**Kick-off: four-wheel-drive robotic pool cleaner**

A consumer pool brand wants a robot to sell under its own name and have made by a contract manufacturer. Its customers have private pools of up to 15 x 7 m and 4 m deep, and no longer want to brush and vacuum by hand. The volume is 30,000 a year.

**The work.** Clean floor, walls and waterline in a 2.5-hour cycle. Move at least 12 m³/h of water with a clean filter and hold back grit above 80 microns. The filter holds at least 4 litres and lifts out from above without tools; its wet contents may weigh 50 N.

**Handling.** At most 11 kg dry without cable, and within 550 x 480 x 320 mm, to suit the brand's carton and storage trolley. Lowered into the water, it must sink by itself and land on its wheels. One person hauls it out by a grip at the front, which must take 150 N.

**Supply.** The brand keeps its poolside box: 30 V DC, 150 W at most. Its floating cable is 21 m long with three 1.5 mm² cores and an 8 mm sheath. It ends in a moulded three-pole M12 plug, 15 mm across.

**Surroundings and safety.** Treated pool water at 5 to 40 °C, sand, and years of sun. Electrical parts are to be IP68 at 4 m. The 5.6 mm child's probe of IEC 61032 must not reach the running impeller from outside. With the filter out, the 12 mm test finger must not reach it either.

**Service.** The brand's repair desks change tyres and brushes with hand tools.

**Cost.** Aim for €220 ex works, without box and cable. Tooling belongs to the brand and is written off over three years.

# The design

Positions are in millimetres: X forward, Y left, Z up, from the floor midway between the axles.

**1. What the brief asks of the machine**

- Floor and walls of the largest pool come to 105 + 2 x 22 x 4 = 281 m². Two brushes span 248 mm. At 16 m/min that is 4 m²/min, or 70 minutes without overlap, so about half the cycle is left for turns and repeated strips.
- At 4 m the water presses with 39 kPa on anything dry.
- Hauling out: 10 kg is 98 N and a full filter adds 50 N, so the 150 N leaves only 2 N for water trapped elsewhere. The hull has to drain quickly.

**2. Let the hull flood and keep one small block dry**

The hull encloses about 14 litres. If it were sealed around the filter and the motor block, some 7 litres of air would remain. Even without any floats, that needs at least 5 kg of ballast on a 10 kg machine and breaks the 11 kg limit.

So the hull floods, and all three motors and the board sit in one sealed block. Closed-cell floats lie high around the hull so that it lands on its wheels. I estimate 0.5 kg of weight under water, still to be tested. Air leaves through slots in the deck, vented plugs under the hinge towers and four holes in the filter's cover. Hauled out nose up, the hull drains through the pump and the rear grille; two umbrella valves in the floor let out the rest once it stands level.

**3. Filter in the middle, emptied from above**

A bag loaded from below would mean turning 10 kg over. Instead, a basket hangs from the deck under a hinged lid. Its inside averages 149 x 204 mm over 154 mm of depth, 4.7 litres, less 0.1 for the inlet collar.

Water enters a 36 x 232 mm mouth in the floor and rises through a 28 x 120 mm throat. It lifts a rubber flap, which falls shut over the debris when the pump stops. The 60 micron mesh has 890 cm² of open window. At 15 m³/h the water crosses it at about 0.05 m/s.

**4. An axial pump, tilted 25 degrees**

The impeller is 64 mm across with a 48 mm pitch. At 2,800 rpm it would move 24 m³/h without slip; I expect 15 to 16 through the filter.

At 4.3 l/s through the 66 mm shroud, the jet leaves at 1.3 m/s and pushes with about 5.4 N. Its direction decides whether the robot climbs with 5 N of weight (friction taken as 0.6, suction ignored):

- Square to the floor: 5.4 N of pressure gives 3.2 N of grip. It slides down.
- Straight back: 5.4 N of lift, but nothing presses the wheels on the wall.
- Tilted 25 degrees: 4.9 N of lift and 2.3 N of pressure, 6.3 N in all.

The margin is small, but only the tilt gives both lift and grip.

**5. One motor a side drives two wheels and a brush**

Four wheel motors and a brush motor would add three gearmotors and three wet shaft seals. The cost aim speaks against that. Instead, each wheel rim has a ring of 90 teeth, module 2, moulded inside it.

- A 0.9 N m, 132 rpm gearmotor turns a 17-tooth pinion in the rear ring. That gives 25 rpm and 4.8 N m, about 4 after losses: 39 N at the tyres of each side.
- Three 33-tooth gears carry the drive forward to an equal pinion in the front wheel.
- Another 17-tooth gear takes the brush's drive from the front ring. The brush turns at 132 rpm, so its blade tips move at 0.73 m/s against 0.27 m/s of travel.

The current limit allows 1.8 N m at the pinion. That is 106 N on the tooth over 15 mm of engaged width, about 12 MPa in acetal. Fatigue, with a rim of only 2.3 mm under the teeth, still has to be worked out.

Steering comes from the speed difference between the sides, so no wheel pivots.

**6. Wheels that have to survive being dropped**

Each wheel runs on two 6001 bearings, centred at Y 167 and 188. The tyre's middle, Y 181, lies between them. If five times the robot's weight, 500 N, lands on one wheel, the 12 mm shank of the 316 stub axle sees 500 x 35 N mm, about 103 of the 205 MPa at which it yields. Ribs on the chassis wall spread that load; the stress in its ASA is yet to be worked out.

**7. Keeping 4 m of water out of the block**

The 3.5 mm sealing cord is squeezed to 2.6 mm, a quarter, and held by 14 screws. Outside pressure holds the cover shut. Each gearmotor's shaft has one lip seal. The faster pump shaft has two, with grease between them.

**8. Cable and power**

The plug passes 16 mm holes in nose and front wall, which slit sleeves then close. A clamp on the right wall is there to take any pull on the cable, so that the socket doesn't; its grip has to be tested.

The pump takes 2.9 A and the gearmotors 0.9 A each at 24 V: 87 + 43 = 130 W. At their limit of 1.8 A the gearmotors take 86 W, so the controller has to slow the pump.

**9. How the pieces are made**

At 30,000 a year, moulds pay for nearly every plastic piece.

- Shell, deck, chassis and wheels: ASA, for the sun. Walls are about 3 mm and drafted. Slides in the chassis mould form the sides and the brush bay.
- Motor housing, its cover and the impeller: glass-filled PP, stiff and untroubled by water.
- Pinions and transfer gears: acetal; the ring teeth are part of the ASA wheels. Basket: PP. Basket cover and window: clear PC, so the owner sees when to empty it.
- Tyres: TPU in four radial slides.
- Scraper and brush mats: extruded TPE cut to length, since their sections are constant.
- Flap and outlet gasket: die-cut. Floats: foam blown in shut moulds.
- Stub axles: cold headed, then turned. Drive shafts: turned and milled. Couplings: sintered stainless steel.
- Bought: motors, bearings, lip seals, bushes, socket, pressure sensor, valves, mesh and A4 screws.

**10. Assembly and service**

1. Build the motor block, test it with air, then fit impeller and flow guide.
2. Fit axles, bushes, scraper, brush support, seals and grille to the chassis.
3. Lower the block into its cradle. Pass the cable's plug through the loose nose and the front wall, plug it in and clamp the cable, then push in the drive shafts.
4. Add side floats, gears and brushes, then front float, rear cover and rollers.
5. Join nose, deck and rear float, and screw them on.
6. Drop in the basket and pin on the lid.
7. Fit skirts, side panels, gear guards, brush gears and wheels.

A wheel comes off with its cap and one screw, and then its tyre. For a brush, the front wheel, brush gear and a clip follow, and the shaft pulls out sideways.

**11. Check against the brief**

| Target | Verdict |
|---|---|
| 550 x 480 x 320 mm | Met: 483 x 420 x 280, over brushes, rollers and hub caps |
| 11 kg dry | To be weighed: 10 kg is an estimate |
| 4 litres | Met: 4.6 |
| 80 microns | Missed for the little water that the pump draws past the filter through the deck's air vents and the bare joints round deck and basket, which need seals; the 60 micron mesh holds it for the rest. The vents need light flaps that rest open, to let air out as the hull floods and in as it drains, and that the pump's suction pulls shut. If draining shut them too, the hull would hold its water, so sinking and draining both have to be tested with them |
| Filter out without tools | Met: latch, lid to 95 degrees, lift |
| 50 N of wet contents | To be tested on the cover's hooks |
| 12 m³/h | To be tested; 15 to 16 expected |
| Pool in 2.5 hours, with walls and waterline | To be tested with more climbing margin |
| Sinks, lands on its wheels | To be tested |
| 150 N at the grip | To be tested; the pull with a full filter and a draining hull has to be measured first. As 0.2 litre left in the tail already takes it to 150 N, the tail needs a drain valve |
| 30 V, 150 W | To be measured: about 141 W at rated loads with cable loss, but without the losses of board and bridges |
| IP68 at 4 m; 5 to 40 °C, sun | To be tested; how the block sheds its 32 W of heat must be worked out first |
| 5.6 mm probe from outside | To be tested: the guard rings leave gaps of 5.3 mm, and a spread of 0.3 mm would let the probe in. From vane to vane a ring would span 40 mm, so two ribs between each pair of vanes tie the rings together and cut that to 13 mm |
| 12 mm finger, filter out | Met: gaps of 4.5 to 5.1 mm |
| Tyres and brushes by hand tools | To be tested: all screws and clips can be reached, but the force to strip a tyre or pull a brush shaft isn't known |
| €220 | Not costed; shared drive and moulded gears serve it, but pieces, assembly and tooling must be priced before release |

Weak spots that stay open:

- The climbing margin is about 1 N, and a basket full of sand will use it up, as will 0.1 litre rising out at the waterline. The floats or the thrust must grow. The controller should also start each cycle with walls and waterline, and the manual have the owner empty the filter beforehand.
- The impeller's guards cost flow: the ribs take 8% of the outlet's open area, and the fins leave an eighth less at the inlet than 20 wider-spaced ones would. Thrust goes with the square of the flow, so the robot stops climbing below 15.5 x √(5 / 6.3) = 13.8 m³/h.
- The cable drops about 2.3 V, so the pump's speed has to be measured at the far end. If it falls alike, the 6.3 N for climbing becomes 5.4, and the motor needs another winding.
- With the filter out, a small child's finger can touch the inlet fins. Twenty fins would stop the 12 mm finger, but their gaps of 9 to 10 mm would let the child's through. So there are 36, close enough for the 5.6 mm probe, and their tips stand in notches in the flow guide's rim, since free ones could be bent apart. A warning printed on the lid, not in the model yet, and the manual must both tell the owner to switch off the supply before opening it.
- There is no hatch to the impeller. Clearing it means lifting out the motor block; the brand has to be asked whether its repair desks can do that.

The model below has no closures on the deck's vents, no seals round deck and basket and no drain valve in the tail yet. To do next:

1. Try the child's probe on both impeller guards, and measure flow and thrust with them. This holds up release.
2. Work out how stiff the vents' flaps must be for the pump's suction to shut them and a draining hull not to, then draw them. This holds up release too.
3. Draw the seals and the tail's drain valve, and enlarge the floats or the thrust. Release waits for these as well.

design.py (build123d, millimetres) builds the pieces and their assembly, and ends with product, the parts list, where each made piece names the folder of its shop programs. Its other words: bodies: what moves as one, the first standing still; joins: how the copies of a body hold; joints: a tree, each at 0 in the pose drawn; after: joints that move first; holds_by: the pair that keeps a setting, or hand, or load; flexible: thin and springy; stops: copies that meet at the end of a range; couples: gears, screws, belts and cables; rolls: how it runs on the floor; springs: their two ends; cables: drawn only; order: each copy with the way it comes from, and how far; show: about six seconds of the product at work; comes_out: pulls right out; along: threaded on before the wire is fixed; tube: a soft hose that may be pinched shut; limbs: a latch, tab or flap that bends as part of its piece; carries: the load of its use; yearly: how many are made in a year; spec: the ratings, loads, sizes and flows of such a product; drives: what moves each axis. Part 1 of 3:

FILE: design.py
"""Four-wheel-drive robotic pool cleaner.

Pieces are drawn in the robot's frame: X forward, Y to its left, Z up, origin on the floor between the axles.
HEADING turns the whole robot so that its nose points to -y.
"""
import functools
import math

from build123d import *


HEADING = Rot(0, 0, -90)
SIDES = (1, -1)  # left, right
SEAM = 0.6
DRAFT = 0.8

SCREW_D, SMALL_SCREW_D, BOSS_D, PILOT_DEPTH = 4.2, 2.9, 8.6, 14.5  # thread-forming A4 screws
PILOT_SHARE, PC_PILOT_SHARE = 0.79, 0.86  # of the screw's diameter; polycarbonate cracks round a tight hole
PIN_D, PIN_SEAT, PIN_BEARING = 4, 3.92, 4.3  # pins with a knurled end, and the holes that grip them or turn on them
PRESS = 0.09  # interference of axles, bearings and hubs

# Running gear
WHEELBASE, TYRE_D, TYRE_W, WHEEL_Y = 275, 205, 40, 161
AXLE_X, AXLE_Z = WHEELBASE / 2, TYRE_D / 2
RIM_R, CROWN, TREAD_BLOCKS, POCKETS = 95.5, {-1: 2.6, 1: 1}, 24, 5  # the tread's fall to its inner and outer shoulder
FLANGE, RIM_KEYS, TYRE_STRETCH = (2, 4.5), 6, 1.5  # barbs in the tyre snap over the flange; its bore, keyways, groove and barbs are moulded undersize
REAR_TURN, FRONT_TURN = 94, 117  # where a pocket's tip points
SCOOP_TOP = [(81, -2), (77, 25), (57, 55), (36, 54), (13, 18), (24, 2)]
SCOOP_FLOOR = [(78.5, 0), (74.5, 23), (60, 45), (31, 41), (16, 18), (26, 4)]
POCKET = [(30, 5, 0.6), (77, 1, 0.6), (73, 23, 40), (59, 43, 7), (31.5, 39, 6), (18.5, 19, 0.6),  # the raised rim, outside and back along its inside
          (21, 17.4, 0.6), (33.5, 36, 4), (57.5, 39.5, 5), (70, 22.5, 36), (71.5, 7, 2), (31, 10.5, 0.6)]
POCKET_DRAIN = [(26.4, 6.2), (29.4, 5.6), (30.4, 10.6), (27.4, 11.2)]
MODULE, RING_TEETH, PINION_TEETH, TRANSFER_TEETH, BACKLASH = 2, 90, 17, 33, 0.3
RING_CENTRES = MODULE * (RING_TEETH - PINION_TEETH) / 2
PINION_X = MODULE * TRANSFER_TEETH
PINION_Z = AXLE_Z - math.sqrt(RING_CENTRES**2 - (AXLE_X - PINION_X) ** 2)
GEAR_Y, GEAR_W, HUB_Y, PINION_Y, PINION_HOLE = 137, 8, 162, 176, 42
IDLER_SLEEVE = (8, 10, 9)  # bore, outside, length
PINION_BOSS_Y, IDLER_SEAT_Y = HUB_Y - 1.5, GEAR_Y - 0.3
IDLER_PIN_Y = IDLER_SEAT_Y + IDLER_SLEEVE[2]
SHAFT_D, SHAFT_FLAT, SHAFT_Y, COUPLING_Y, CLIP_Y, CLIP_GROOVE = 8, 3, 113, 102, 124.7, (6, 0.75)  # DIN 6799 clip
SHAFT_TIP, END_TAP, TAP_RUNOUT, SHAFT_CHAMFER = (5.8, 7), (4, 10), 3, 0.5  # diameter and length
COUPLING = (14, 20, 0.2)  # outside, length, play on the shafts
AXLE_D, AXLE_Y, COLLAR_Y, BEARING_Y, AXLE_END_Y = 14, 113, 146, (163, 184), 192.2
AXLE_THREAD, AXLE_TAP, AXLE_HEX, AXLE_HOLE = (8, 11.5), (5, 12), (16, 6), 20
AXLE_SHANK, AXLE_SEAT_Y, AXLE_BOSS = 12, 125.75, 19  # the nut tightens on the shank's shoulder, and not on the chassis
TO_DRIVE = math.degrees(math.atan2(PINION_Z - AXLE_Z, AXLE_X - PINION_X))
GUARD_R, GUARD_WALL, GUARD_HIGH, GUARD_SCREWS = 93.5, 2.2, 6, (40, 125)  # the screws' radius, and their angle from the pinion
CAP_Z, CAP_SEAT = 46, (14.5, 9)
BEARING = (12, 28, 8)  # 6001
BUSH, BUSH_BORE = (10, 15, 15, 1), 8.16  # housing, length, flange, its thickness; the bore once it is pressed in
BRUSH_D, BRUSH_L, BRUSH_Y, BLADES, CORE_D = 106, 116, 8, 27, 66
BRUSH_BITE, BLADE_ROOT, BLADE_TIP = 2, 1.7, 0.8  # the thin blades reach below the tyres, so that the floor bends them
BRUSH_Z = BRUSH_D / 2 - BRUSH_BITE
MAT_SEAM = 18  # degrees without blades to each side of the mat's seam
MAT_HOOK = [(0, 2.5), (-10, 2.5), (-10, 4.5), (-8.1, 6.3), (-7.2, 6.3), (-7.2, 4.5), (0, 4.5)]  # from the core's face
CORE_HUB, HUB_LAND = 24, 6
BRUSH_X = AXLE_X + math.sqrt(RING_CENTRES**2 - (AXLE_Z - BRUSH_Z) ** 2)
BRUSH_SHAFT_Y, BRUSH_CLIP_Y, BRUSH_BOSS_Y = 1, 125.5, 153
# Spans along each shaft: one flat for the steel coupling, and a square in each plastic hub
PINION_FLAT, PINION_SQUARE = (-1, 10), (HUB_Y - SHAFT_Y, PINION_Y - SHAFT_Y + 1)
BRUSH_SQUARES = [(-1, BRUSH_Y + (BRUSH_L + CORE_HUB) / 2), (HUB_Y - BRUSH_SHAFT_Y, PINION_Y - BRUSH_SHAFT_Y + 1)]

# Chassis, deck and basket
TUB_WALL, TUB_Y, FLOOR_Z, RIM_Z, TUB_DRAFT = 3.5, 128.5, 23, 214, 0.6
TUB_BACK, TUB_FRONT = -201, 123  # at the floor's level
STERN = [(-201.5, 122, 0), (-197.3, 103, 60), (-178.6, 53.6, 53), (-100, 42, 0), (-60, 31, 0)]  # floor of four shallow panels, with skids between them
STERN_PANELS, STERN_WALL = [(4.5, 70), (79, 116)], 2.6
CHEEK = [(121, 24, 0), (176, 24, 20), (206, 40, 14), (200, 84, 20), (172, 138, 10), (121, 160, 0)]
CHEEK_PLAN = [(110, 125.55), (215, 126.65), (215, 129.3), (110, 129.3)]
MOUTH, THROAT, THROAT_Z = (53, 89, 116), (57, 85, 60), 60  # x from, x to, half width
NECK, NECK_Z, DUCT_WALL = 3.4, (48, 55), 3  # the duct's neck is so much wider than the throat
SEAL_FOOT_Z, SEAL_WEB_Z, SEAL_LEG, SEAL_GRIP = NECK_Z[0] + 2.3, NECK_Z[1] + 1.2, 1.5, 0.2  # the duct seal's channel, and its grip on each side of the neck
SCRAPER_X, SCRAPER_L, SCRAPER_SCREWS, SCRAPER_HOLE = 43, 240, (-90, 0, 90), 6.5
SCRAPER = [(6.5, 0), (-9.5, 0), (-8.8, -12), (-7.4, -12), (-6.5, -2.5), (6.5, -2.5)]
SCRAPER_WASHER, FLAP_WASHER = (4.3, 6.3, 2.2, 11, 1), (3.1, 4.6, 1.7, 8, 0.8)  # bore, shank, its length, flange, its thickness
RIB_Y, RIB_Z, CRADLE_Y = GEAR_Y - 1.1, (56, 128), 99.5
DRAINS, DRAIN_VALVE = [(104, side * 80) for side in SIDES], (22, 3)  # the umbrella valve's cap, and the hole for its stem
PANEL_SCREWS = [(-150, 172), (-110, 170), (105, 160), (158, 126)]  # behind the wheels
SKIRT_SCREWS = [(-AXLE_X + GUARD_SCREWS[0] * math.cos(a), AXLE_Z + GUARD_SCREWS[0] * math.sin(a))
                for a in (math.radians(TO_DRIVE + way * GUARD_SCREWS[1]) for way in SIDES)] + [(110, 48), (150, 66)]
DECK_SCREWS = [(x, side * 133) for x in (-165, -35, 95) for side in SIDES]
NOSE_SCREWS = [(140, side * y) for y in (48, 108) for side in SIDES]
SUPPORT_SCREWS, HANDLE_SCREW = (66, 110), (196, 125)
DECK_TOP, SHELF_Z, SHELF_X = RIM_Z + 3, 185, 145
DECK_RIBS = ((-166, 12), (-98, 22))  # place and depth of the cross ribs
AIR_SLOT, AIR_SLOTS_Y, AIR_HOLE = (12, 5), (-95, 0, 95), 3  # the deck's air slots, and the holes in the basket's cover
BASKET, BASKET_Y, BASKET_WALL = [(-88, DECK_TOP), (2, THROAT_Z), (108, THROAT_Z), (114, DECK_TOP)], 108, 2.5
BASKET_RIM, MESH_ROWS = (BASKET[0][0] - 7, BASKET[3][0] + 7, BASKET_Y + 7, 14), ((69, 135), (141, 207))
HOOK_X, HOOK_Y, HOOK_Z, HOOK_W, HOOK_CATCH, HOOK_TOOTH = 20, BASKET_Y + 4.6, 236, 40, 2.4, 12
DOME_Z, GRIP, GRIP_LEG_Y = DECK_TOP + 23, (132, 20, 10, 18), 58  # the basket's handle: length, width, underside and top over the dome
SWIRL_VANES, SWIRL_ANGLE = [(88, y) for y in (-54, -18, 18, 54)], 45
COLLAR_Z, FLAP_ROOT, FLAP_OPEN = 84, 54, 70
FLAP, FLAP_THICKNESS, FLAP_HOLE, FLAP_SCREWS = (43, 91, 66, 5), 2, 4.8, [(49, -35), (49, 35)]
# Floats: length, width, height, and the pitch of their two screws
REAR_FLOAT, FRONT_FLOAT, SIDE_FLOAT, FLOAT_SEAT = (112, 66, 51, 70), (200, 54, 42, 100), (184, 77, 18, 110), 15
REAR_FLOAT_X, FLOAT_WINGS, SIDE_FLOAT_X = -134, (236, 64, 20), -4
REAR_FLOAT_AT = Location(Plane((REAR_FLOAT_X, 0, DECK_TOP), x_dir=(0, 1, 0)))
FRONT_FLOAT_AT = Location(Plane((TUB_FRONT + 1.7, 0, 150), x_dir=(0, 1, 0), z_dir=(1, 0, 0)))
SIDE_FLOATS_AT = [Location(Plane((SIDE_FLOAT_X, side * (TUB_Y + 2), 170), x_dir=(-side, 0, 0), z_dir=(0, side, 0))) for side in SIDES]
# The floating cable comes in behind the handle, and is clamped to the chassis' right wall
CABLE_D, PLUG_D, SLEEVE_HOLE, SLEEVE_L = 8, 15, 16, 20  # its plug passes both holes
NOSE_ENTRY, WALL_ENTRY, CLAMP_AT, CLAMP_PITCH, CLAMP_BITE = (195, -85, 141), (-114, 146), (25, 110), 18, 1.2

# Motor block, in its own frame: z along the pump's axis from the sealing face, y as the robot's
GRILLE_Z, GRILLE_D, PUMP_TILT, PUMP_REACH = 168, 82, 25, 76
PUMP_AXIS = Vector(-1, 0, 0).rotate(Axis.Y, PUMP_TILT)
BLOCK = Plane(Vector(TUB_BACK, 0, GRILLE_Z) - PUMP_AXIS * PUMP_REACH, x_dir=Vector(0, 0, 1).rotate(Axis.Y, PUMP_TILT), z_dir=PUMP_AXIS)
DRIVE_U, _, DRIVE_W = BLOCK.to_local_coords(Vector(-PINION_X, 0, PINION_Z))
CASE, CASE_WALL, CORD_D, GROOVE = (-50, 36, 92), 3.5, 3.5, (4.6, 2.6)
CASE_FLANGE, SEAL_Y = (CASE[0] - 15.5, CASE[1] + 15.5, CASE[2] + 16, 8), CASE[2] + CASE_WALL - 1.4
GEARHEAD, GEARHEAD_Y, GEARMOTOR_L, MOTOR_PILOT, SEAL = (38, 26), 89.6, 78, 12, (22, 7)
OUTPUT_COLLAR = (10, 10)  # the gearhead's shaft has a collar behind its bearing: diameter, depth under the face
CASE_FLOOR, CARRIER_W, BOARD_W = DRIVE_W - GEARHEAD[0] / 2, DRIVE_W + GEARHEAD[0] / 2, DRIVE_W + 27
CASE_SCREWS = [(u, side * y) for u, y in ((-60.5, 20), (46.5, 20), (-60.5, 60), (46.5, 60), (-58, 98), (44, 98)) for side in SIDES]
END_SCREWS = [(3, side * 102.5) for side in SIDES]  # from below, between seal and foot
CASE_FEET = [(18, -24), (-29, -50), (13, -72)]
CARRIER_SCREWS = [(u, side * 54) for u in (-42, 11) for side in SIDES]
BOARD, BOARD_THICKNESS, BOARD_SCREWS = (-44, 26, 85), 1.6, [(u, y) for u in (-39, 21) for y in (-80, 0, 80)]
PLUGS = {"supply": (-8, -74), "right motor": (14, -58), "left motor": (14, 58), "pump": (-32, -50), "sensor": (-8, 70)}
COVER_IN, COVER_OUT, PUMP_MOTOR = GROOVE[1], GROOVE[1] + CASE_WALL, (60, 48)
PUMP_SCREWS = [(u, v) for u in (-24.5, 24.5) for v in (-24.5, 24.5)]
GUIDE_SCREWS, GUIDE_W, GUIDE_D, VANES_W, PORT_Y = [(u, v) for u in (-20, 20) for v in (-42, 42)], 24, 66, 49, 70
IMPELLER_D, IMPELLER_W, IMPELLER_L, IMPELLER_PITCH = 64, 28, 16, 48
IMPELLER_EDGE, IMPELLER_ARCH = 1, (2.2, 1)  # a blade's thickness at both edges, and the rise of its back at root and tip
IMPELLER_WASHER_W, PUMP_THREAD = IMPELLER_W + IMPELLER_L + 0.15, 9  # the washer seats on the shaft's shoulder
GUARD_RINGS, INLET_FINS = (13.9, 20.5, 27.1), 36
OUTLET, OUTLET_RIM, GASKET, GASKET_SQUEEZE, SPIGOT = (66, 72), 9, 5, 1.5, 2.2  # the outlet's width and height; the gasket's width and thickness
LUG_R, LUG_ANGLE, LUG_D, LUG_HIGH = 46, 20, 6.2, 4.2  # the grille's two screw lugs lie behind the rear cover
GRILLE_SEAT = SPIGOT + 0.1  # depth of the recesses for its spigot and lugs
OUTLET_AT = Plane((-199.15, 0, 165.5), x_dir=(0, 1, 0), z_dir=Vector(1, 0, 0).rotate(Axis.Y, -1))  # inside the chassis' rear wall
SOCKET_THREAD, SOCKET_W, SOCKET_FLANGE, SOCKET_BARREL, PLUG_L = (16, 10), COVER_OUT + 1.2, 3.5, (12, 10), 28
SENSOR_W, HOSE, HOSE_BEND = COVER_OUT + 1.25, (4, 6), (27, 18)  # bore and outside; where the bend begins, and its radius

# Body shell. Hull rows: (x, z) of the side profile on the centre plane, then at HULL_EDGE from it.
WALL, HULL_EDGE, FLANK_Y, FLARE_Y, FLARE_R = 3, 150, 154, 158, 91
HULL = [(-225, 212, -225, 202), (-110, 234, -110, 219), (0, 244, 0, 229), (65, 243, 62, 228), (122, 233, 115, 219),
        (172, 213, 158, 202), (214, 184, 188, 177), (234, 140, 212, 137), (233, 85, 218, 85), (204, 5, 197, 5)]
SEAT = [(-230, 237), (-140, 239), (-50, 240), (30, 236), (90, 228), (130, 216), (150, 209), (185, 204), (260, 202)]  # where the lid shuts
BELLY = [(-203, 300, 0), (-200, 120, 160), (-178, 50, 55), (40, 18, 500), (260, 18, 0), (260, 300, 0)]
SHOULDER = dict(lid=(-183, 136, 240), rear=(-198, 162, 222), peak=(-69, 178, 217), foot=(-22, 159, 134), scoop=(-10, 146, 234), door=(8, 154, 148))
ARCH = [(-230, 210), (-175, 208), (-89, 208), (-82, 196), (-55, 175), (-35, 143), (-27, 100), (-230, 100)]
SKIRT_SEAM = [(-240, 162), (-58, 162), (27, 103), (50, 85), (270, 85)]
SILL = [(-64, 51), (29, 45), (30, 96), (43, 86), (60, 24), (0, 29), (-64, 39)]
BEAD = [(-6, 162), (46, 125), (41, 119), (-9, 157)]
NOSE_SEAM = [(131, 300), (133, 232), (140, 214), (140, 205), (138, 190), (129, 163), (118, 136), (110, 118), (110, 0)]  # (y, z)
BRUSH_BAY = [(130, 134, 24), (134, 0, 0)]  # (y, z)
TAIL_SEAM_X, NOSE_BACK_X, OPENING_Y = -181, 132, 131.5
GILL, GILL_BAR = [(7, 194), (78, 189), (49, 159), (18, 175)], Plane((10, 0, 184), z_dir=(0.17, 0, 1))
SCOOP = [(150, 240), (154, 202), (161, 198), (163, 190), (170, 186), (172, 168), (181, 154), (182.5, 128), (207, 128), (211, 156), (240, 190), (243, 240)]
SCOOP_PLAN = [(140, 101, 0), (190, 97, 60), (222, 82, 18), (224, 0, 0)]
FINGER_SLOT = [(183.5, 8), (206, 8), (206, 76), (183.5, 76)]
INSERT, INSERT_PEGS = [(183, 133), (193, 106), (224, 93), (211, 125)], [(195, 119), (210, 111)]
ROLLER_X, ROLLER_Y, ROLLER_Z, ROLLER_D = -229, 103, 191, 24
BRACKET_X, BRACKET_Z, BRACKET_PEG_Z, BRACKET_PLATE = -207.2, 196, 185, [(-9, -13), (9, -13), (9, 18), (-9, 18)]

# Lid. Rows: x, crown height, roof edge (y, z), foot of the bevel (y, z), height at y = 175.
LID_WALL, LEDGE = 2.3, 1.8
LID = [(-205, 275.5, 70, 270, 91, 253, 241), (-140, 279, 71, 273.5, 90, 255.5, 243), (-75, 280, 72, 275, 88, 256.5, 244),
       (-10, 278, 69, 272.5, 85, 255, 242), (55, 269, 66, 263.5, 82, 249.5, 235), (120, 249.5, 62, 244.5, 76, 239.5, 218),
       (185, 213, 58, 209, 72, 206.5, 186)]
LID_PLAN = [(-201, 0, 600), (-183, 134, 6), (-53, 150, 8), (-3, 135, 25), (146, 138, 5), (161, 100, 25), (165, 50, 4), (171, 44, 4), (173, 0, 300)]
WINDOW = [(-75, 0, 0), (-75, 88, 10), (-67, 117, 2), (76, 114, 6), (56, 80, 10), (48, 64, 10), (47, 0, 200)]
VENT_COVER = [(-196, 0, 500), (-181, 109, 3), (-67, 117, 1), (-75, 88, 10), (-75, 0, 0)]
WINDOW_SCREWS = [(-67, 0, 270), (62, 104, 235), (62, -104, 235)]  # x, y and the height of the boss's end
# The louvres lie in shallow frames: the left half of the top's and the back's, and that on the left bevel
VENT_TOP, VENT_BACK = [(-97.5, 0, 0), (-91, 57, 2), (-77.5, 57, 2), (-77.5, 0, 0)], [(-190.6, 0, 0), (-188.6, 62.5, 1.5), (-181, 62, 2), (-179, 45, 20), (-180.8, 0, 0)]
VENT_BEVEL, VENT_DEPTH = [(-150.5, 86), (-86, 86), (-81.5, 72.5), (-145, 72.5)], 0.5
VENT_SCREWS = [(x, side * y, 243) for x, y in ((-165, 100), (-92, 105)) for side in SIDES]
BADGE = [(132, 30), (158, 24), (158, -24), (132, -30)]
HINGE_X, HINGE_Y, HINGE_Z, LID_OPEN, LID_RIB_Y = -181, 64, 249, 95, 123
# About the hinge: the lid's blade with its tail, and the deck's tower in which it turns
BLADE = [(-5.5, 40), (-4.6, -30), (1, -30), (1.2, -23, 3), (21, -3), (22, 9.6), (45, 9.6), (96, 20), (97, 40)]
TOWER = [(-4.6, -5.2, 4.4), (-4.6, 4.8, 4.4), (22, 8.2, 0), (38, 8.2, 3), (39, -33, 0), (-12, -33, 0), (-11.5, -27, 0), (14, -27, 3), (15, -5.2, 3)]
BRIDGE, BLADE_W = (25, 35), 3.7
SPRING = (6, 0.6, 9, 22)  # outside, wire, coils, free length
LATCH_X, LATCH_Z, LATCH_W, LATCH_OPEN, SPRING_X, SPRING_Z = SHELF_X - 1, 202, 30, 15, SHELF_X + 14, (199.5, 216)


# ---------------------------------------------------------------- drawing aids

def spot(axis, u, v, h):
    """The point (u, v) of a sketch that lies across the axis at h."""
    return Vector({"x": (h, u, v), "y": (u, h, v), "z": (u, v, h)}[axis])


def rounded(corners, radii):
    """A closed outline through the corners, each rounded by its radius."""
    ends, arcs = [], []
    for a, b, c, r in zip(corners[-1:] + corners[:-1], corners, corners[1:] + corners[:1], radii):
        u, v = (a - b).normalized(), (c - b).normalized()
        half = math.radians(u.get_angle(v)) / 2
        reach = r / math.tan(half) if r else 0
        ends.append((b + u * reach, b + v * reach))
        arcs.append([Edge.make_three_point_arc(ends[-1][0], b + (u + v).normalized() * (r / math.sin(half) - r), ends[-1][1])] if r else [])
    return Wire([e for arc, a, b in zip(arcs, ends, ends[1:] + ends[:1]) for e in (*arc, Edge.make_line(a[1], b[0]))])


def inset(points, by):
    """The polygon with each side moved inward; also +1 for each outside corner and -1 for each inside one."""
    p = [Vector(q[0], q[1]) for q in points]
    turn = math.copysign(1, sum(a.cross(b).Z for a, b in zip(p, p[1:] + p[:1])))
    normals = [Vector(0, 0, turn).cross((b - a).normalized()) for a, b in zip(p, p[1:] + p[:1])]
    pairs = list(zip(normals[-1:] + normals[:-1], normals))
    moved = [b + (m + n) * (by / (1 + m.dot(n))) for b, (m, n) in zip(p, pairs)]
    return [(b.X, b.Y) for b in moved], [math.copysign(1, m.cross(n).Z * turn) for m, n in pairs]


def prism(axis, points, start, end, radius=0, draft=0, less=0, true_at=None):
    """An outline (u, v) or (u, v, radius), made smaller by less, drawn along the axis. It narrows toward end by draft and has its size at true_at."""
    radii = [p[2] if len(p) > 2 else radius for p in points]
    radii = [max(r - less * way, 0.5) if r else 0 for r, way in zip(radii, inset(points, 0)[1])]
    slope = math.copysign(1, end - start) * math.tan(math.radians(draft))
    wires = [rounded([spot(axis, *p, h) for p in inset(points, less + slope * (h - (start if true_at is None else true_at)))[0]], radii) for h in (start, end)]
    return Solid.make_loft(wires, ruled=True) if draft else Solid.extrude(Face(wires[0]), spot(axis, 0, 0, end - start))


def both_halves(half):
    """A plan outline from its left half."""
    return half + [(p[0], -p[1], *p[2:]) for p in reversed(half) if p[1]]


def both_sides(half):
    """A front outline (y, z) from its left half."""
    return half + [(-p[0], *p[1:]) for p in reversed(half)]


def oblong(x0, x1, half, radius):
    return [(x0, -half, radius), (x1, -half, radius), (x1, half, radius), (x0, half, radius)]


def box(x0, x1, y0, y1, z0, z1):
    return Solid.make_box(abs(x1 - x0), abs(y1 - y0), abs(z1 - z0), Plane((min(x0, x1), min(y0, y1), min(z0, z1))))


def peg(axis, u, v, start, end, d, draft=0):
    """A round boss, pin or hole, d across at start, that widens toward end by draft."""
    plane, length = Plane(spot(axis, u, v, start), z_dir=spot(axis, 0, 0, end - start)), abs(end - start)
    if not draft:
        return Solid.make_cylinder(d / 2, length, plane)
    return Solid.make_cone(d / 2, d / 2 + length * math.tan(math.radians(draft)), length, plane)


def boss(axis, u, v, tip, root, d=BOSS_D):
    return peg(axis, u, v, tip, root, d, DRAFT)


def pilot(axis, u, v, mouth, floor, screw=SCREW_D, share=PILOT_SHARE):
    """The cored hole in which a screw forms its thread."""
    return peg(axis, u, v, mouth, floor, round(share * screw, 1), -0.55)


def screw_hole(axis, u, v, start, end, screw=SCREW_D):
    return peg(axis, u, v, start, end, screw + 0.6)


def flatted(start, end, play=0.0, flats=1):
    """A shaft's section along Z: a D with its flat toward +X, or with four flats a square."""
    return peg("z", 0, 0, start, end, SHAFT_D + play) - flat_cuts(start - 1, end + 1, flats, play)


def flat_cuts(start, end, flats, play=0.0):
    return [box(SHAFT_FLAT + play / 2, 9, -9, 9, start, end).rotate(Axis.Z, 90 * k) for k in range(flats)]


def hub_hole(start, mouth, play=-PRESS, flats=4):
    """The hole for a shaft's square or D: a parallel land, then the least draft, and a lead-in at its mouth."""
    way = math.copysign(1, mouth - start)
    opened = play + 2 * (abs(mouth - start) - HUB_LAND - 1) * math.tan(math.radians(0.55))
    rows = ((start, play), (start + way * HUB_LAND, play), (mouth - way, opened), (mouth, 0.9))
    return Solid.make_loft([flatted(z, z + 1, more, flats).faces().sort_by(Axis.Z)[0].outer_wire() for z, more in rows], ruled=True)


def polar(r, angle, z=0):
    return Vector(r * math.cos(math.radians(angle)), r * math.sin(math.radians(angle)), z)


def toothed(teeth, z, fatter, tip=1.0, root=1.25):
    """An involute outline at height z with a tooth on +X; fatter is added to the tooth's thickness."""
    pitch = MODULE * teeth / 2
    base, involute = pitch * math.cos(math.radians(20)), lambda a: math.tan(a) - a
    half = lambda r: math.degrees(math.pi / 2 / teeth + fatter / 2 / pitch + involute(math.radians(20)) - involute(math.acos(min(base / r, 1))))
    radii, edges = (pitch - root * MODULE, pitch, pitch + tip * MODULE), []
    for k in range(teeth):
        up, down, after = ([polar(r, 360 * n / teeth + way * half(r), z) for r in radii] for n, way in ((k, -1), (k, 1), (k + 1, -1)))
        edges += [Edge.make_three_point_arc(*up), Edge.make_line(up[2], down[2]), Edge.make_three_point_arc(*down[::-1]), Edge.make_line(down[0], after[0])]
    return Wire(edges)


def drafted_teeth(teeth, start, end, fatter, tip=1.0, root=1.25):
    """Teeth that are fatter at start, and widen toward end by the mould's draft."""
    grow = abs(end - start) * math.tan(math.radians(0.6))
    return Solid.make_loft([toothed(teeth, start, fatter, tip, root), toothed(teeth, end, fatter + 2 * grow, tip + grow / MODULE, root - grow / MODULE)], ruled=True)


def lathed(points, radius=0, arc=360):
    """A section (r, z) or (r, z, radius) turned about Z."""
    return Solid.revolve(Face(rounded([spot("y", p[0], p[1], 0) for p in points], [p[2] if len(p) > 2 else radius for p in points])), arc, Axis.Z)


def at_hinge(points):
    return [(HINGE_X + p[0], HINGE_Z + p[1], *p[2:]) for p in points]


def pair(shape):
    return [shape, shape.mirror(Plane.XZ)]


def closed(edge, *corners):
    """An outline from a curve and the corners that lead back to its start."""
    points = [edge @ 1, *map(Vector, corners), edge @ 0]
    return Wire([edge, *(Edge.make_line(a, b) for a, b in zip(points, points[1:]))])


def blended(edges, reach):
    """A run of curves with each crease blended over reach to either side."""
    cut = [e.trim(reach / e.length * (k > 0), 1 - reach / e.length * (k < len(edges) - 1)) for k, e in enumerate(edges)]
    return [e for a, b in zip(cut, cut[1:]) for e in (a, Edge.make_spline([a @ 1, b @ 0], [a % 1, b % 0]))] + cut[-1:]


def eased(body, w, radius, *points):
    """The outer skin (w = 0) with the run of edges nearest to each point rounded."""
    body = body.solid()
    return body if w else body.fillet(radius, [body.edges().sort_by(lambda edge: (edge.center() - Vector(point)).length)[0] for point in points])


def behind(shape, a, b, c, depth):
    """What lies deeper than depth behind the facet a, b, c, seen from outside the robot."""
    a, b, c = map(Vector, (a, b, c))
    normal = (b - a).cross(c - a).normalized()
    normal *= math.copysign(1, normal.dot(a - Vector(-110, 110, 190)))
    return shape.split(Plane(a - normal * depth, z_dir=normal), Keep.BOTTOM)


# ---------------------------------------------------------------- the skin: each body lies w under the outer face

@functools.cache
def hull(w):
    """The rounded bow and waistline that the nose and both flanks share."""
    sections = []
    for k in range(-6, 7):
        y = 27.5 * k
        u = abs(y) / HULL_EDGE
        share, rate = 0.4 * u**2 + 0.6 * u**6, (0.8 * u + 3.6 * u**5) / HULL_EDGE
        row = [Vector(x0 + (x1 - x0) * share, y, z0 + (z1 - z0) * share) for x0, z0, x1, z1 in HULL]
        inward = [Vector(0, 1, 0).cross((row[min(i + 1, len(row) - 1)] - row[max(i - 1, 0)]).normalized()) for i in range(len(row))]
        row = [p + n * w * math.hypot(1, rate * math.dist(r[:2], r[2:])) for p, n, r in zip(row, inward, HULL)]
        steps = [sum(math.dist(a[:2], b[:2]) for a, b in zip(HULL[:i], HULL[1:])) for i in range(len(HULL))]
        sections.append(closed(Edge.make_spline(row, parameters=steps), (190, y, -20 - w), (-240 - w, y, -20 - w)))
    return Solid.make_loft(sections)


@functools.cache
def seat(w):
    """All that lies under the face on which the lid shuts; that face is crowned 2 degrees to each side."""
    def section(y):
        rise = (140 - abs(y)) * math.tan(math.radians(2)) - w
        return closed(Edge.make_spline([(x, y, z + rise) for x, z in SEAT]), (SEAT[-1][0], y, -40), (SEAT[0][0], y, -40))
    return Solid.make_loft([section(y) for y in (-220, -80, 80, 220)], ruled=True)


@functools.cache
def tail(w):
    """All that lies ahead of the bowed rear face and its top bevel."""
    def section(y):
        face, top = -211 + w + 5 * (y / 130) ** 2, -200.5 + 1.15 * w + 13 * (y / 136) ** 2
        corners = [(face, -30), (face, 221 - 0.3 * w), (2 * top - face, 261), (280, 261), (280, -30)]
        return rounded([spot("y", *p, y) for p in corners], [0, 12 - w, 0, 0, 0])
    return Solid.make_loft([section(y) for y in (-200, 0, 200)])


@functools.cache
def shoulder(w):
    """The faceted haunch over the left rear wheel."""
    s, body = SHOULDER, box(-225, 60, 100 + w, 200, 90 + w, 270)
    for facet in (("lid", "rear", "peak"), ("rear", "peak", "foot"), ("peak", "scoop", "door")):
        body = behind(body, *(s[name] for name in facet), w)
    body = behind(body, (-205, 147, 150), (-205, 147, 223), s["rear"], w)
    body = body.fillet(5 - w, [e for e in body.edges() if e.center().Y > 140 and e.length > 25 and e.center().Z > 100])
    return body - prism("y", ARCH, 141, 200, radius=6, draft=-5, less=-w, true_at=WHEEL_Y)


@functools.cache
def flank(w):
    """The whole left side, from which side panel, skirt and the corner of the rear cover are cut."""
    y = FLANK_Y - w
    tumblehome = Edge.make_tangent_arc((-235, y, 178), (0, 0, 1), (-235, y - 18, 260))
    side = Solid.extrude(Face(closed(tumblehome, (-235, 95, 260), (-235, 95, -10), (-235, y, -10))), (500, 0, 0))
    side = behind(side & hull(w), (-172, FLANK_Y, 0), (-172, FLANK_Y, 200), (-203, 144, 0), w)
    flare = lathed([(0, 96 + w), (FLARE_R + 3 - w, 96 + w), (FLARE_R - w, FLARE_Y - w, 4 - w), (0, FLARE_Y - w)])
    body = (side + Pos(AXLE_X, 0, AXLE_Z) * Rot(-90, 0, 0) * flare + shoulder(w)) & tail(w) & seat(w)
    return eased(body, w, 3, (93, 148, 225), (-133, 167, 208))


def lower_flank(w):
    """The flank, turned under to meet the chassis."""
    return flank(w) & prism("y", BELLY, 90, 200, draft=4, less=w, true_at=OPENING_Y)


def tail_body(w):
    """The full width of the robot behind the side panels."""
    return (box(-230, -150 + w, -OPENING_Y, OPENING_Y, 120 - w, 270) & tail(w) & seat(0.2 - w)) + pair(flank(w) & box(-230, -150 + w, 110, 200, 121 - w, 270))


def brush_bay(start, more=0):
    return prism("x", both_sides(BRUSH_BAY), start, 290, less=-more)


def inboard(more=0):
    """What lies between the side panels: the nose, the brush bay and the opening under the lid."""
    return prism("x", both_sides(NOSE_SEAM), 60, 280, less=-more) + box(-260, 60, -OPENING_Y - more, OPENING_Y + more, -1, 301) + brush_bay(50, more)


@functools.cache
def bow(w):
    """The nose with the scoop behind its handle; a step at the scoop's right end takes the cable's sleeve."""
    scoop = prism("y", SCOOP, -130, 130, radius=3.5, less=-w) & prism("z", both_halves(SCOOP_PLAN), 245, 110, draft=7, less=-w, true_at=170)
    _, y, z = NOSE_ENTRY
    scoop -= prism("z", [(160, -140), (240, -140), (240, y + WALL), (160, y + WALL)], 100, z + 19 - w, draft=0.6, less=w, true_at=z)
    return eased((hull(w) & seat(w)) - scoop, w, 3, (207, -91, 185))


@functools.cache
def roof(w):
    """The top of the lid: a crowned roof, two bevels that fade toward the nose, and the deck beside them."""
    sections = []
    for k, (x, crown, y1, z1, y2, z2, z3) in enumerate(LID):
        a, b = LID[max(k - 1, 0)], LID[min(k + 1, len(LID) - 1)]
        down = w * math.hypot(1, (b[1] - a[1]) / (b[0] - a[0]))
        slim = w * math.tan(math.atan2(z1 - z2, y2 - y1) / 2)
        left = [Vector(x, y, z - down) for y, z in ((175, z3), ((175 + y2) / 2, (z2 + z3) / 2 + 1.2), (y2 - slim, z2), (y1 - slim, z1))]
        right = [Vector(p.X, -p.Y, p.Z) for p in left]
        run = [Edge.make_three_point_arc(*left[:3]), Edge.make_line(*left[2:]), Edge.make_three_point_arc(left[3], (x, 0, crown - down), right[3]),
               Edge.make_line(right[3], right[2]), Edge.make_three_point_arc(*right[2::-1])]
        base = [right[0], Vector(x, -175, 150), Vector(x, 175, 150), left[0]]
        sections.append(Wire([*blended(run, 2), *(Edge.make_line(p, q) for p, q in zip(base, base[1:]))]))
    return Solid.make_loft(sections)


@functools.cache
def canopy(w):
    """The lid as one body: the roof inside its plan outline, with the sloping back of the hump."""
    def back(y):
        x = -195 + 1.2 * w + 13 * (y / 136) ** 2
        return rounded([spot("y", *p, y) for p in ((x - 30, 212), (x + 30, 296), (260, 296), (260, 140), (x - 30, 140))], [0] * 5)
    plan = prism("z", both_halves(LID_PLAN), 190 - w, 290, draft=8, less=w, true_at=242)
    body = roof(w) & plan & Solid.make_loft([back(y) for y in (-200, 0, 200)])
    return eased(body, w, 2.5, (74, 137, 239), (74, -137, 239), (176, 0, 220), (-178, 0, 278))


# ---------------------------------------------------------------- covers

def below_seam(less):
    return prism("y", [*SKIRT_SEAM, (270, -30), (-240, -30)], 80, 210, less=less)


def make_left_side_panel():
    with BuildPart() as panel:
        add(flank(0) - flank(WALL))
        add([inboard(), below_seam(-SEAM / 2), box(-260, TAIL_SEAM_X + SEAM / 2, 80, 210, 100, 300)], mode=Mode.SUBTRACT)
        # Gill: two shallow blades in the door
        gill = prism("y", GILL, 145, 165, radius=4) - flank(0.9)
        add([gill.split(GILL_BAR.offset(1), Keep.TOP), gill.split(GILL_BAR.offset(-1), Keep.BOTTOM)], mode=Mode.SUBTRACT)
        # A bead runs down from the haunch to the front wheel
        add(prism("y", BEAD, FLANK_Y - 0.5, FLANK_Y + 1.4, radius=1.2, draft=45, true_at=FLANK_Y) - flank(WALL / 2))
        add([peg("y", AXLE_X, AXLE_Z, 140, 170, AXLE_HOLE), peg("y", PINION_X, PINION_Z, 140, 170, PINION_HOLE)], mode=Mode.SUBTRACT)
        add([screw_hole("y", x, z, 145, 170) for x, z in PANEL_SCREWS], mode=Mode.SUBTRACT)
    return panel.part


def make_left_skirt():
    with BuildPart() as skirt:
        add(lower_flank(0) - lower_flank(WALL))
        add(below_seam(SEAM / 2), mode=Mode.INTERSECT)
        add(inboard(), mode=Mode.SUBTRACT)
        # Raised sill between the wheels
        add(prism("y", SILL, FLANK_Y - 0.5, FLANK_Y + 1.4, radius=2, draft=40, true_at=FLANK_Y))
        add([peg("y", -AXLE_X, AXLE_Z, 140, 170, AXLE_HOLE), peg("y", BRUSH_X, BRUSH_Z, 150, 170, SHAFT_D + 4)], mode=Mode.SUBTRACT)
        add([peg("y", way * PINION_X, PINION_Z, 140, 170, PINION_HOLE) for way in SIDES], mode=Mode.SUBTRACT)
        add([screw_hole("y", x, z, 145, 170) for x, z in SKIRT_SCREWS], mode=Mode.SUBTRACT)
    return skirt.part


def make_right_side_panel():
    return make_left_side_panel().mirror(Plane.XZ)


def make_right_skirt():
    return make_left_skirt().mirror(Plane.XZ)


def make_gear_guard():
    """Shuts the back of a rear wheel against stones; z = 0 on the skirt, X toward the pinion."""
    r, under, cups = GUARD_R, GUARD_HIGH - GUARD_WALL, [polar(GUARD_SCREWS[0], way * GUARD_SCREWS[1]) for way in SIDES]
    with BuildPart() as guard:
        add(lathed([(AXLE_HOLE / 2, under), (r - 2.2, under), (r - 2, 1.8), (r - 0.2, 1.8), (r, GUARD_HIGH), (AXLE_HOLE / 2, GUARD_HIGH)]))
        add([peg("z", at.X, at.Y, 0, under + 1, 13, 3) for at in cups])
        add([peg("z", at.X, at.Y, GUARD_WALL, GUARD_HIGH + 1, 9, 3) + screw_hole("z", at.X, at.Y, -1, under) for at in cups], mode=Mode.SUBTRACT)
        add(prism("z", oblong(RING_CENTRES - PINION_HOLE / 2, 2 * r, PINION_HOLE / 2, 20), 0, GUARD_HIGH + 1), mode=Mode.SUBTRACT)
    return guard.part


def make_rear_cover():
    with BuildPart() as cover:
        add(tail_body(0) & box(-240, TAIL_SEAM_X - SEAM / 2, -210, 210, SKIRT_SEAM[0][1] + SEAM / 2, 280))
        add(tail_body(WALL), mode=Mode.SUBTRACT)
        # The grey chassis and the grille show under it
        add([prism("x", both_sides([(124, 150, 0), (104, 177, 34)]), -230, -170), peg("x", 0, GRILLE_Z, -230, -170, GRILLE_D + 1)], mode=Mode.SUBTRACT)
        for side in SIDES:
            # Pads that bear on the chassis behind each roller bracket
            add([prism("x", oblong(side * ROLLER_Y + y - 1, side * ROLLER_Y + y + 1, 10, 0), -206.5, -190).moved(Pos(0, 0, BRACKET_Z)) - tub(0) for y in (-7, 7)])
            add([peg("x", side * ROLLER_Y, BRACKET_Z, -220, -195, BOSS_D + 0.6), peg("x", side * ROLLER_Y, BRACKET_PEG_Z, -220, -195, 4.3)], mode=Mode.SUBTRACT)
            add(prism("x", BRACKET_PLATE, BRACKET_X, -215, radius=3, less=-0.3).moved(Pos(0, side * ROLLER_Y, ROLLER_Z)), mode=Mode.SUBTRACT)
    return cover.part


def insert_patch(less, draft):
    return prism("z", INSERT, 140, 220, radius=3, less=less, draft=draft, true_at=163)


def insert_pegs(more=0):
    return [peg("z", x, y, 150, 220, 2.4 + more, 0.6) for x, y in INSERT_PEGS]


def make_nose():
    with BuildPart() as nose:
        add(bow(0) & prism("x", both_sides(NOSE_SEAM), NOSE_BACK_X, 260, less=SEAM))
        add(bow(WALL), mode=Mode.SUBTRACT)
        add(brush_bay(214), mode=Mode.SUBTRACT)
        add(box(100, 290, -150, 150, -30, 120), mode=Mode.SUBTRACT)
        add([boss("z", x, y, SHELF_Z + 3, 230) & seat(WALL / 2) & hull(WALL / 2) for x, y in NOSE_SCREWS])
        add([pilot("z", x, y, SHELF_Z + 3, 212) for x, y in NOSE_SCREWS], mode=Mode.SUBTRACT)
        # Seats for the corner inserts, the way for the latch and the screw into the brush support
        add(pair(insert_patch(0, -0.6) - hull(1.4)), mode=Mode.SUBTRACT)
        add([hole for one in insert_pegs() for hole in pair(one)], mode=Mode.SUBTRACT)
        add(prism("z", oblong(120, SHELF_X + 17, LATCH_W / 2 + 6, 2), 170, 230), mode=Mode.SUBTRACT)
        add(screw_hole("z", HANDLE_SCREW[0], 0, 115, 135), mode=Mode.SUBTRACT)
        # The scoop's floor is open, so that fingers or a pole's hook pass round the handle
        add(pair(prism("z", FINGER_SLOT, 115, 135, radius=6)), mode=Mode.SUBTRACT)
        # Hole for the cable's sleeve
        x, y, z = NOSE_ENTRY
        add(peg("y", x, z, y - 1, y + WALL + 1, SLEEVE_HOLE), mode=Mode.SUBTRACT)
    return nose.part


def make_left_insert():
    with BuildPart() as insert:
        add((insert_patch(0.5, 0.6) & hull(-0.3)) - hull(1.4))
        add([(one & hull(0.6)) - hull(4) for one in insert_pegs(-0.2)])
    return insert.part


def make_right_insert():
    return make_left_insert().mirror(Plane.XZ)


def glazing(more=0, draft=0):
    """The outline of window and vent cover together; it widens upward by draft."""
    return prism("z", both_halves(VENT_COVER[:2] + [(*WINDOW[2][:2], 0)] + WINDOW[3:]), 225, 300, draft=-draft, less=-more, true_at=256)


def cup(x, y, z, less=0):
    """A pocket in the lid's ledge that takes a boss, and the screw from below."""
    return peg("z", x, y, z - 2 + less, z + 20, 11.4 - 2 * less, 2)

def make_lid():
    with BuildPart() as lid:
        cups = [cup(*at) for at in WINDOW_SCREWS + VENT_SCREWS]
        add(canopy(0) - (seat(-1) - cups))
        add(canopy(LID_WALL + LEDGE) - cups, mode=Mode.SUBTRACT)
        add(canopy(LID_WALL) - glazing(2.5), mode=Mode.SUBTRACT)
        # A ledge round two openings carries window and vent cover flush
        add(glazing() - roof(LID_WALL), mode=Mode.SUBTRACT)
        add(prism("z", both_halves([(-63, 0, 0), (-63, 88, 10), (-59, 111, 4), (65, 108, 4), (50, 82, 10), (42, 65, 10), (41, 0, 200)]), 225, 300) - cups, mode=Mode.SUBTRACT)
        add(prism("z", both_halves([(-197.2, 0, 500), (-183.3, 102, 3), (-82, 109, 4)]), 225, 300, draft=1, true_at=258) - cups, mode=Mode.SUBTRACT)
        add([cup(*at, 2) for at in WINDOW_SCREWS + VENT_SCREWS], mode=Mode.SUBTRACT)
        add([screw_hole("z", x, y, z - 4, z + 1, SMALL_SCREW_D) for x, y, z in WINDOW_SCREWS + VENT_SCREWS], mode=Mode.SUBTRACT)
        add(prism("z", BADGE, 215, 260, radius=4) - roof(0.7), mode=Mode.SUBTRACT)
        # A rib stiffens each side, and ends in a foot that stands on the deck
        rib = prism("y", [(-160, 260), (-159, 246), (-100, 233), (20, 229), (108, 221), (108, 260)], 110, 135)
        rib &= prism("z", oblong(-170, 110, 0.65, 0), 220, 261, draft=-0.55).moved(Pos(0, LID_RIB_Y, 0))
        add(pair((rib + boss("z", 108, LID_RIB_Y, DECK_TOP, 240, 4)) & roof(LID_WALL / 2)))
        # Lugs, stop and spring seat of the latch
        lug = prism("y", [(LATCH_X - 6, 250), (LATCH_X - 4.5, LATCH_Z - 4.5, 4), (LATCH_X + 4.5, LATCH_Z - 4.5, 4), (LATCH_X + 6, 250)], 10, 25)
        lug &= prism("z", oblong(LATCH_X - 10, LATCH_X + 10, 1.1, 0), LATCH_Z - 6, 251, draft=-0.55).moved(Pos(0, LATCH_W / 2 + 2, 0))
        stop = prism("z", oblong(LATCH_X + 1.5, LATCH_X + 3.2, 9, 0), 212, 245, draft=-0.55)
        add([part & roof(LID_WALL / 2) for part in (*pair(lug), stop, boss("z", SPRING_X, 0, SPRING_Z[0] + 6.9, 240, 3.6))])
        add(prism("z", oblong(SPRING_X - 0.8, SPRING_X + 0.8, 4.5, 0), SPRING_Z[1], 240, draft=-0.55) & roof(LID_WALL / 2))
        add(peg("y", LATCH_X, LATCH_Z, -30, 30, PIN_SEAT), mode=Mode.SUBTRACT)
    return lid.part


def make_window():
    with BuildPart() as window:
        add((prism("z", both_halves(WINDOW), 225, 300, less=SEAM / 2) & roof(0)) - roof(LID_WALL))
        add([boss("z", x, y, z, z + 16, 6.2) & roof(LID_WALL / 2) for x, y, z in WINDOW_SCREWS])
        add([pilot("z", x, y, z, z + 8, SMALL_SCREW_D, PC_PILOT_SHARE) for x, y, z in WINDOW_SCREWS], mode=Mode.SUBTRACT)
    return window.part


def vent_slots():
    """Air leaves through the top, both bevels and the back of the hump."""
    top = [prism("z", oblong(-96 + 0.12 * abs(y), -79, 2.4, 0), 260, 290).moved(Pos(0, y, 0)) for y in (6.6 * (k - 8) for k in range(17))]
    bevel = [prism("z", [(x - 2, 85), (x + 2.4, 85), (x + 7, 73.5), (x + 2.6, 73.5)], 250, 290) for x in (-146 + 6.2 * k for k in range(10))]
    back = [prism("z", oblong(-189.5, -182 - 3 * (y / 58) ** 8, 2.7, 0), 250, 290).moved(Pos(13 * (y / 136) ** 2, y, 0)) for y in (7.2 * (k - 8) for k in range(17))]
    return top + back + [slot for one in bevel for slot in pair(one)]


def make_vent_cover():
    with BuildPart() as cover:
        add((prism("z", both_halves(VENT_COVER), 240, 300, less=SEAM / 2) & canopy(0)) - canopy(LID_WALL))
        frames = [prism("z", both_halves(half), 250, 290) for half in (VENT_TOP, VENT_BACK)] + pair(prism("z", VENT_BEVEL, 250, 290, radius=1.5))
        add([frame - canopy(VENT_DEPTH) for frame in frames], mode=Mode.SUBTRACT)
        add(vent_slots(), mode=Mode.SUBTRACT)
        add([boss("z", x, y, z, z + 16, 6.2) & roof(LID_WALL / 2) for x, y, z in VENT_SCREWS])
        add([pilot("z", x, y, z, z + 8.5, SMALL_SCREW_D) for x, y, z in VENT_SCREWS], mode=Mode.SUBTRACT)
        # Two blades turn on the hinge pins; their tails are the open lid's stop
        blade = prism("y", at_hinge(BLADE), 50, 90) & prism("z", oblong(-200, -70, BLADE_W / 2, 0), DECK_TOP, 290, draft=-0.55).moved(Pos(0, HINGE_Y, 0))
        add(pair(blade & canopy(LID_WALL / 2)))
        add(peg("y", HINGE_X, HINGE_Z, -130, 130, PIN_BEARING), mode=Mode.SUBTRACT)
    return cover.part


def make_badge():
    with BuildPart() as badge:
        add((prism("z", BADGE, 215, 260, radius=4, less=0.2) & roof(-0.9)) - roof(0.7))
    return badge.part


def make_latch():
    """Lifting the paddle swings the hook off the deck's shelf. The pivot lies over the hook, so that a pull on the lid can't turn it."""
    x, z, paddle, catch = LATCH_X, LATCH_Z, SPRING_Z[0], SHELF_Z - 0.7
    lever = [(x - 1.5, 217), (x + 1.5, 217), (x + 1.5, paddle), (x + 26, paddle, 1), (x + 26, paddle - 3, 1), (SHELF_X + 3.7, paddle - 3),
             (SHELF_X + 3.7, catch - 5.3), (SHELF_X + 0.8, catch - 5.3), (SHELF_X - 2.2, catch - 0.9), (SHELF_X - 2.2, catch),
             (SHELF_X + 0.7, catch), (SHELF_X + 0.7, z - 7), (x - 1.5, z - 3)]
    with BuildPart() as latch:
        add(pair(prism("y", lever, 0, LATCH_W / 2, draft=0.6) + peg("y", x, z, 0, LATCH_W / 2, 9, -0.6)))
        add(peg("z", SPRING_X, 0, paddle - 1, paddle + 2.5, 3.6))
        add(pair(peg("y", x, z, 0, LATCH_W / 2, PIN_BEARING, 0.55)), mode=Mode.SUBTRACT)
    return latch.part


def make_latch_spring():
    with BuildPart() as spring:
        with BuildSketch():
            Circle(SPRING[0] / 2)
            Circle(SPRING[0] / 2 - SPRING[1], mode=Mode.SUBTRACT)
        extrude(amount=SPRING_Z[1] - SPRING_Z[0])
    return spring.part


def grille_lugs():
    """Where the grille's screws stand, across and above its centre."""
    at = polar(LUG_R, LUG_ANGLE)
    return [(side * at.X, at.Y) for side in SIDES]


def make_grille():
    """Along Z from the chassis' rear wall; a key clocks it, and two screws from inside the chassis hold it against the jet."""
    r = GRILLE_D / 2
    with BuildPart() as grille:
        add(lathed([(r - 4, -SPIGOT), (r - 1.9, -SPIGOT), (r - 1.7, 0), (r, 0), (r - 0.2, 8.5, 1.2), (r - 3.8, 8.5, 1.2), (r - 4.1, 0)]))
        add(lathed([(0, 6), (5.4, 6), (5.6, 0), (8, 0), (7.7, 8.6, 2), (0, 9)]))
        add(lathed([(30, 0), (31.8, 0), (31.6, 5), (30.2, 5)]))
        with PolarLocations(0, 16):
            add(prism("z", oblong(7, r - 3, 0.9, 0), 0, 7.5, draft=1.5))
        add(box(-2, 2, r - 3, r + 1, -SPIGOT, 1))
        # Two lugs seat in the chassis' wall
        add([prism("z", oblong(r - 2, LUG_R, 2, 0), 0, LUG_HIGH, draft=1).rotate(Axis.Z, angle) for angle in (LUG_ANGLE, 180 - LUG_ANGLE)])
        add([peg("z", u, v, 0, end, LUG_D, -DRAFT) for u, v in grille_lugs() for end in (-GRILLE_SEAT, LUG_HIGH)])
        add([pilot("z", u, v, -GRILLE_SEAT, LUG_HIGH, SMALL_SCREW_D) for u, v in grille_lugs()], mode=Mode.SUBTRACT)
    return grille.part


def make_roller_bracket():
    """About the roller's axis; its boss and peg reach through the rear cover."""
    base, screw_z, peg_z = BRACKET_X - ROLLER_X, BRACKET_Z - ROLLER_Z, BRACKET_PEG_Z - ROLLER_Z
    wall = TUB_BACK - lean(BRACKET_Z + 5) - ROLLER_X
    with BuildPart() as bracket:
        add(prism("x", BRACKET_PLATE, base, base - 2.6, radius=3))
        wedge = prism("y", [(base, 19), (-5, 4.5, 3), (-5, -4.5, 3), (base, -13.6)], -10, 10) & prism("x", BRACKET_PLATE, base - 2.6, -8, radius=3, draft=3)
        add(wedge - prism("x", both_sides([(4.5, -20, 0), (4.5, ROLLER_D / 2 + 0.8, 3)]), base - 2.6, -10, draft=-0.8))
        add(boss("x", 0, screw_z, wall, base, BOSS_D) + peg("x", 0, screw_z, base - 2, 13, BOSS_D - 1, -1))
        add(peg("x", 0, peg_z, base, base + 3, 4))
        add(pilot("x", 0, screw_z, wall, 12.9), mode=Mode.SUBTRACT)
        add(peg("y", 0, 0, -10, 10, PIN_SEAT), mode=Mode.SUBTRACT)
    return bracket.part


def make_roller():
    r = ROLLER_D / 2
    with BuildPart() as roller:
        half = lathed([(2.1, 0), (r, 0), (r - 0.3, 4, 2.5), (r - 3, 4), (r - 3.2, 1.3), (4.4, 1.3), (4.2, 4.2), (2.16, 4.2)])
        add([half, half.mirror(Plane.XY)])
    return roller.part


# ---------------------------------------------------------------- chassis, deck and filter

def lean(z):
    """How far the chassis' drafted walls have moved out at height z."""
    return (z - FLOOR_Z) * math.tan(math.radians(TUB_DRAFT))


def wall_y(z):
    return TUB_Y + lean(z)


@functools.cache
def tub(w):
    top = RIM_Z + 20
    side = [(TUB_BACK - lean(top), top, 0), (TUB_BACK - lean(140), 140, 250), (-200.2, 106, 70), (-180, 52, 55), (15, FLOOR_Z, 200), (TUB_FRONT, FLOOR_Z, 6), (TUB_FRONT + lean(top), top, 0)]
    return prism("y", side, -140, 140, less=w) & prism("z", oblong(-230, 150, TUB_Y, 0), 0, top, draft=-TUB_DRAFT, less=w, true_at=FLOOR_Z)


def stern(more):
    """All that lies outside the floor of the stern's panels."""
    return prism("y", [*STERN, (-60, 0, 0), (-230, 0, 0), (-230, STERN[0][1], 0)], -140, 140, less=-more)


def throat_ring(more, z, size=THROAT, wider=0):
    x0, x1, half = size
    return rounded([Vector(x, y, z) for x, y, _ in oblong(x0 - more, x1 + more, half + more + wider, 0)], [6 + more] * 4)


def chimney(more):
    """The duct from the suction mouth up to the neck that carries the seal."""
    knee, top = NECK_Z
    return Solid.make_loft([throat_ring(more, FLOOR_Z, MOUTH, 1.3 * more), throat_ring(NECK + more + 0.08, knee + 0.63 * more), throat_ring(NECK + more, top)], ruled=True)


def cradle():
    """A rib on the floor with two saddles: they seat the motor block by its seal's boss and its lowest foot, in line with the drive shaft."""
    top = PINION_Z + 6
    rib = prism("z", oblong(-112, -44, 1, 0), top, FLOOR_Z, draft=-0.55).moved(Pos(0, CRADLE_Y, 0)) & tub(TUB_WALL / 2)
    for (x, z), d in (((-PINION_X, PINION_Z), SEAL[0] + 6.16), (block_feet()[1], BOSS_D + 1.22)):
        r = d / 2
        rib -= peg("y", x, z, CRADLE_Y - 3, CRADLE_Y + 3, d) + prism("y", [(x - r, z), (x + r, z), (x + r + 1.5, top + 1), (x - r - 1.5, top + 1)], CRADLE_Y - 3, CRADLE_Y + 3)
    return rib


def drain_holes(x, y):
    """The seat of an umbrella valve: a hole for its stem and four for the water."""
    ways = [polar(6.2, 45 + 90 * k) for k in range(4)]
    return [peg("z", x, y, FLOOR_Z - 1, FLOOR_Z + 8, DRAIN_VALVE[1]), *(peg("z", x + at.X, y + at.Y, FLOOR_Z - 1, FLOOR_Z + 8, 5) for at in ways)]


def outlet(more=0):
    """The jet's way through the rear wall, about OUTLET_AT."""
    width, height = (size / 2 + more for size in OUTLET)
    return oblong(-width, width, height, width - 0.1)


def clamp_at(height=0):
    """On the inside of the right wall, with Z into the chassis and X along the cable."""
    x, z = CLAMP_AT
    return Location(Plane((x, TUB_WALL - wall_y(z), z), x_dir=(1, 0, 0), z_dir=Vector(0, 1, 0).rotate(Axis.X, TUB_DRAFT))) * Pos(0, 0, height)


def block_feet():
    return [(p.X, p.Z) for p in (BLOCK.from_local_coords((u, 0, w)) for u, w in CASE_FEET)]


def cover_seat_y(x, z):
    """The inner face of the side covers, where a boss meets them."""
    return (FLARE_Y if math.dist((x, z), (AXLE_X, AXLE_Z)) < FLARE_R else FLANK_Y) - WALL


def gussets(x, z, reach, tip):
    """Four ribs that brace a boss on the left wall."""
    fins = [prism("y", [(-reach, -1.2), (reach, -1.2), (reach, 1.2), (-reach, 1.2)], TUB_Y - 1, tip, draft=0.6).rotate(Axis.Y, a) for a in (45, 135)]
    return [Pos(x, 0, z) * (fin & peg("y", 0, 0, TUB_Y - 1, tip, 2 * reach - 1, -math.degrees(math.atan((reach - 7) / (tip - TUB_Y))))) for fin in fins]


def wall_ribs():
    """A lattice on the left wall, under the gears, takes the overhung loads of wheels and pinions."""
    def rib(a, b):
        side = (Vector(*b) - Vector(*a)).normalized().rotate(Axis.Z, 90) * 1.2
        corners = [Vector(*a) - side, Vector(*b) - side, Vector(*b) + side, Vector(*a) + side]
        return prism("y", [(p.X, p.Y) for p in corners], TUB_Y - 1, RIB_Y, draft=0.6, true_at=RIB_Y)
    low, high = RIB_Z
    spine = [(-185, AXLE_Z), (-AXLE_X, AXLE_Z), (-PINION_X, PINION_Z), (PINION_X, PINION_Z), (AXLE_X, AXLE_Z), (BRUSH_X, BRUSH_Z)]
    runs = [*zip(spine, spine[1:]), ((-150, low), (135, low)), ((-185, high), (165, high)), ((-AXLE_X, low), (-AXLE_X, 195)), ((AXLE_X, low), (AXLE_X, 148))]
    runs += [((x, low), (x, high)) for x in (-PINION_X - 3, PINION_X + 3)]
    runs += [((x + way * (low - PINION_Z) * 0.7, low), (x + way * (high - PINION_Z) * 0.7, high)) for x in (-PINION_X, PINION_X) for way in SIDES]
    return [rib(a, b) for a, b in runs]


def float_bosses(size, place):
    """Two screw bosses that stand in a float, and their holes."""
    spots = [side * size[3] / 2 for side in SIDES]
    return [place * boss("z", x, 0, FLOAT_SEAT, -2) for x in spots], [place * pilot("z", x, 0, FLOAT_SEAT, -1) for x in spots]


def left_wall_holes():
    bushes = [(-PINION_X, PINION_Z, PINION_BOSS_Y), (PINION_X, PINION_Z, PINION_BOSS_Y), (BRUSH_X, BRUSH_Z, BRUSH_BOSS_Y)]
    holes = [peg("y", way * AXLE_X, AXLE_Z, 120, COLLAR_Y + 1, AXLE_SHANK - PRESS) + peg("y", way * AXLE_X, AXLE_Z, COLLAR_Y - 1, COLLAR_Y + 1, AXLE_SHANK - 0.5, 30) for way in SIDES]
    for x, z, tip in bushes:
        holes += [peg("y", x, z, tip + 1, tip - BUSH[1] + BUSH[3], BUSH[0]), peg("y", x, z, 120, tip - 10, SHAFT_D + 0.4, 0.6)]
    holes += [pilot("y", x, z, cover_seat_y(x, z), wall_y(z) + 1) for x, z in PANEL_SCREWS + SKIRT_SCREWS]
    holes += [pilot("y", 0, PINION_Z, IDLER_PIN_Y, wall_y(PINION_Z) - 1), *float_bosses(SIDE_FLOAT, SIDE_FLOATS_AT[0])[1]]
    return holes + [screw_hole("y", x, z, 120, 135) for x, z in block_feet()]
